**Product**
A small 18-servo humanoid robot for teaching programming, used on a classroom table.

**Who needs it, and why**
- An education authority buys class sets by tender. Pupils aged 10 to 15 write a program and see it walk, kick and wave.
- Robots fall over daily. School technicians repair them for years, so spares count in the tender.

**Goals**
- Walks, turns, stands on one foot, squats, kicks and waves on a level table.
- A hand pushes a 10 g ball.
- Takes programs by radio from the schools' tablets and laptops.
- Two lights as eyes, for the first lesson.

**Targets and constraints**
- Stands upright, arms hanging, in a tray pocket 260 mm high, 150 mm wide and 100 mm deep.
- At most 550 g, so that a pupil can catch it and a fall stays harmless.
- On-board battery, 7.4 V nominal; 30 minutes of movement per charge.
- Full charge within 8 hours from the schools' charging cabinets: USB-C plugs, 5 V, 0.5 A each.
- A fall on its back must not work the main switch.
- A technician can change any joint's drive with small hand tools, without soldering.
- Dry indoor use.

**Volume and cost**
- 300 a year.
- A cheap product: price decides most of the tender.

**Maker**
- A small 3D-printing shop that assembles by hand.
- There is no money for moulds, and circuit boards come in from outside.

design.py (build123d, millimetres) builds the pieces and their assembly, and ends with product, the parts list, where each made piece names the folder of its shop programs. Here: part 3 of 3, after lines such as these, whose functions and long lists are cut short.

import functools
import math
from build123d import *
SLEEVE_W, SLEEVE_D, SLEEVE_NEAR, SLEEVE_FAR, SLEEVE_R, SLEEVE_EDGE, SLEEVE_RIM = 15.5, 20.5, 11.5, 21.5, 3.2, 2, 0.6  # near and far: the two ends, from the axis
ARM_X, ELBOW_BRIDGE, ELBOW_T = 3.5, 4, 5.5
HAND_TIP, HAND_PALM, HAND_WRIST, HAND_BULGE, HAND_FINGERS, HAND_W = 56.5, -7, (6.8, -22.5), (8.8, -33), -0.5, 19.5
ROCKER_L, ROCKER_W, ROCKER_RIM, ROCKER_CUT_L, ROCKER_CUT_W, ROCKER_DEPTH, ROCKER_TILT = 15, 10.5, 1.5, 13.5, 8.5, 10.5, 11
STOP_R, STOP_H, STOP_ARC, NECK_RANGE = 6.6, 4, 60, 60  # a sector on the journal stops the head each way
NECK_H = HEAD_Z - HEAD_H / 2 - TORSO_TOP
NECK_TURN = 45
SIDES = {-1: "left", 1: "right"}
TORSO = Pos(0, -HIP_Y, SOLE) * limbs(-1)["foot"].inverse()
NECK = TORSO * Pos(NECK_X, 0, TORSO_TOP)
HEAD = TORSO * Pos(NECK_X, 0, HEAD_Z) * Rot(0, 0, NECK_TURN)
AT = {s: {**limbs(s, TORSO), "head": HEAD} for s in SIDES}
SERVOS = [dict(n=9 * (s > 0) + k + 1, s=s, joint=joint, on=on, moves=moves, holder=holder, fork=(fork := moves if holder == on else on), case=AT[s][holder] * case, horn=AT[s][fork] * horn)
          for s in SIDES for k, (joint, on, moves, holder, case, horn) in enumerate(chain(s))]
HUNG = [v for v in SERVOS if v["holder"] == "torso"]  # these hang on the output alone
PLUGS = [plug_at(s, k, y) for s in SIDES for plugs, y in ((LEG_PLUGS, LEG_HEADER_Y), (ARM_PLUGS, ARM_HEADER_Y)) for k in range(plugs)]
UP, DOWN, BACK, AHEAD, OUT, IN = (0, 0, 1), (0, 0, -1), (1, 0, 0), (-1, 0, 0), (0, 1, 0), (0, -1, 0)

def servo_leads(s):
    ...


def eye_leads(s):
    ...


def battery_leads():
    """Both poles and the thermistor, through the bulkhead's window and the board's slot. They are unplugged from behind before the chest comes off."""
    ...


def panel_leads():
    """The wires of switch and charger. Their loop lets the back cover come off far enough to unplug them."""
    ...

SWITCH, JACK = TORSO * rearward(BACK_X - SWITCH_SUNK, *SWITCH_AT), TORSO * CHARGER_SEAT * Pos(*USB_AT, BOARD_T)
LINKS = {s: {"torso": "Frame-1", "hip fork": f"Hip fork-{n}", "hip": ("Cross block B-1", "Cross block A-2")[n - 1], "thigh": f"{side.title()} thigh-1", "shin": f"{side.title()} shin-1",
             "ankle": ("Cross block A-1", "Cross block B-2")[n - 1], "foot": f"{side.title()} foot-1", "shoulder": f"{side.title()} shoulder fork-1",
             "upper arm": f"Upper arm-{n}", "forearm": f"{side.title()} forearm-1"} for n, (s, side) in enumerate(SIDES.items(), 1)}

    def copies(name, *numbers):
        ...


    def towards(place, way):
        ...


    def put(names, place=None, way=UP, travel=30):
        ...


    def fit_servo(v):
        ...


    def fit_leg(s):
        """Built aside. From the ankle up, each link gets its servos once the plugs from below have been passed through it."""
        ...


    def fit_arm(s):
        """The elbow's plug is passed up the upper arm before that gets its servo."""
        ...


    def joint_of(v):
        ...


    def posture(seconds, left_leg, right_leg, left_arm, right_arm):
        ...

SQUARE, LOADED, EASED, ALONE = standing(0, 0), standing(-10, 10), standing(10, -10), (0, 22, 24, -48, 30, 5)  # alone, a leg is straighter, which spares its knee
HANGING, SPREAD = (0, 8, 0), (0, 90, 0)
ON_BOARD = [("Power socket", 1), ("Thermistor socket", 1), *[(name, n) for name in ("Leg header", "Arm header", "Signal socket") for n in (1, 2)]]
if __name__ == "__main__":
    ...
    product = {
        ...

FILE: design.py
        "joints": [
            *[joint_of(v) for v in SERVOS],
            {"name": "neck", "type": "hinge", "on": "torso", "moves": "head", "at": list((NECK * Pos(0, 0, NECK_H)).position), "axis": towards(TORSO, UP),
             "range": [-NECK_RANGE - NECK_TURN, NECK_RANGE - NECK_TURN], "holds_by": ["Neck ring-1", "Head-1"]},
            {"name": "main switch", "type": "hinge", "on": "torso", "moves": "rocker", "at": list((SWITCH * Pos(0, 0, ROCKER_RIM / 2)).position), "axis": towards(SWITCH, OUT),
             "range": [0, 2 * ROCKER_TILT], "holds_by": ["Switch rocker-1", "Switch housing-1"]},
        ],

        "stops": [{"joint": "neck", "at": s * NECK_RANGE - NECK_TURN, "between": ["Head-1", "Neck-1"]} for s in SIDES],
        "drives": [{"joint": f"{SIDES[v['s']]} {v['joint']}", "by": [f"Servo case-{v['n']}", f"Servo output-{v['n']}"], "rated": 0.06, "peak": 0.18, "speed": 500} for v in SERVOS],
        "tools": [{"on": LINKS[s]["forearm"], "at": list((AT[s]["forearm"] * Pos(ARM_X - SLEEVE_D / 2, 0, -HAND_TIP)).position), "payload_kg": 0.01} for s in SIDES],
        # Battery, 7.4 V, 15 A peak: 18 AWG leads to the XT30, then a 15 A fuse and two P-channel transistors side by side, which the rocker turns on and which cut all drives.
        # With all eighteen servos stalled it gives 10.8 A, and 12.5 A when it is nearly flat.
        # A shunt and a latching comparator turn the transistors off when the current stays above 10 A for 0.5 s, until the rocker is turned off and on.
        # Servo rails, left and right, 5 V 8 A each: a step-down converter feeds nine servos (0.8 A each, 7.2 A stalled) through its leg header and its arm header.
        # Each servo has its own driver and potentiometer, and one ribbon of ground, 5 V and a 50 Hz pulse from a pin of the radio module, behind 1 kOhm.
        # Logic, 3.3 V 2 A: a converter feeds the module, which reads the battery through a divider and blinks both eyes (10 mA each) through a transistor and the right signal socket.
        # The charger ends the charge, and reads the pack's thermistor through the same plug and the thermistor socket.
        "cables": [*servo_leads(-1), *servo_leads(1), *eye_leads(-1), *eye_leads(1), *battery_leads(), *panel_leads()],
        "order": [
            put(["Frame-1"]),
            *[step for v in HUNG for step in fit_servo(v)],
            {"group": "neck", "steps": [put(["Neck-1"]), put(["Neck ring-1"], TORSO, travel=10)]},
            put(["@neck"], TORSO),
            put(["Head-1"], TORSO),
            put(["Neck screw-1"], HEAD, BACK, 10),
            {"group": "face", "steps": [put(["Face band-1"]), put(copies("Eye", 1, 2), HEAD, BACK)]},
            put(["@face"], HEAD, AHEAD),
            *[step for s in SIDES for step in fit_leg(s) + fit_arm(s)],
            {"group": "board", "steps": [put(["Control board-1"]), *[put([f"{name}-{n}", f"{name} pins-{n}"], TORSO, BACK) for name, n in ON_BOARD]]},
            put(["@board"], TORSO, BACK, 50),
            put(copies("Board screw", 1, 2), TORSO, BACK),
            put([*copies("Servo plug", *range(1, len(PLUGS) + 1, 2)), "Signal plug-1"], TORSO, BACK),
            put(copies("Servo plug", *range(2, len(PLUGS) + 1, 2)), TORSO, BACK),
            put(copies("Battery pad", 1, 2), TORSO, AHEAD),
            {"group": "chest", "steps": [put(["Chest-1"]), put(["Battery-1"], TORSO, BACK)]},
            put(["@chest"], TORSO, AHEAD),
            put(copies("Chest screw", 1, 2), TORSO, BACK, 50),
            put(["Power plug-1", "Thermistor plug-1", "Signal plug-2"], TORSO, BACK),  # the first two come on the battery's leads, through the board's slot
            {"group": "charger", "steps": [put(["Charger board-1"]), put(["Charge socket-1", "Charge contacts-1"], TORSO, BACK)]},
            {"group": "back", "steps": [put(["Back cover-1"]), put(["Switch housing-1", "Switch rocker-1"], TORSO, BACK), put(["@charger"], TORSO, AHEAD), put(copies("Board screw", 3, 4), TORSO, AHEAD)]},
            put(["@back"], TORSO, BACK),
            put(copies("Screw", 37, 38, 39, 40), TORSO, BACK),
        ],
        # Before a foot lifts, the weight goes over the other; the torso then leans that way with the arm spread, which keeps the centre of mass within 3 of the ankle's roll axis.
        "show": [
            {"move": {"main switch": 2 * ROCKER_TILT}, "light": True, "seconds": 0.3},
            posture(0.4, SQUARE, SQUARE, (0, 40, -20), (0, 20, -10)),
            posture(0.4, LOADED, EASED, SPREAD, HANGING),
            posture(0.4, ALONE, (0, -4, 45, -93, 50, -10), SPREAD, (40, 8, 0)),
            posture(0.3, ALONE, (0, -4, 82, -38, -30, -10), SPREAD, (-60, 8, 0)),
            posture(0.3, ALONE, (20, 0, 60, -90, 35, -10), SPREAD, HANGING),
            posture(0.3, LOADED, EASED, SPREAD, HANGING),
            posture(0.7, EASED, LOADED, HANGING, SPREAD),
            posture(0.4, (0, -4, 45, -85, 40, -10), ALONE, HANGING, SPREAD),
            posture(0.3, (25, 0, 65, -85, 25, -10), ALONE, (50, 8, 0), SPREAD),
            posture(0.4, EASED, LOADED, HANGING, SPREAD),
            posture(0.6, SQUARE, SQUARE, (0, 110, 55), (0, 110, 55)),
            posture(0.4, SQUARE, SQUARE, (0, 95, -25), (0, 95, -25)),
            posture(0.4, SQUARE, SQUARE, (0, 110, 55), (0, 110, 55)),
            posture(0.8, (), (), (), ()),
        ],
        "spec": {"grams": 495, "volts": 7.4},
    }
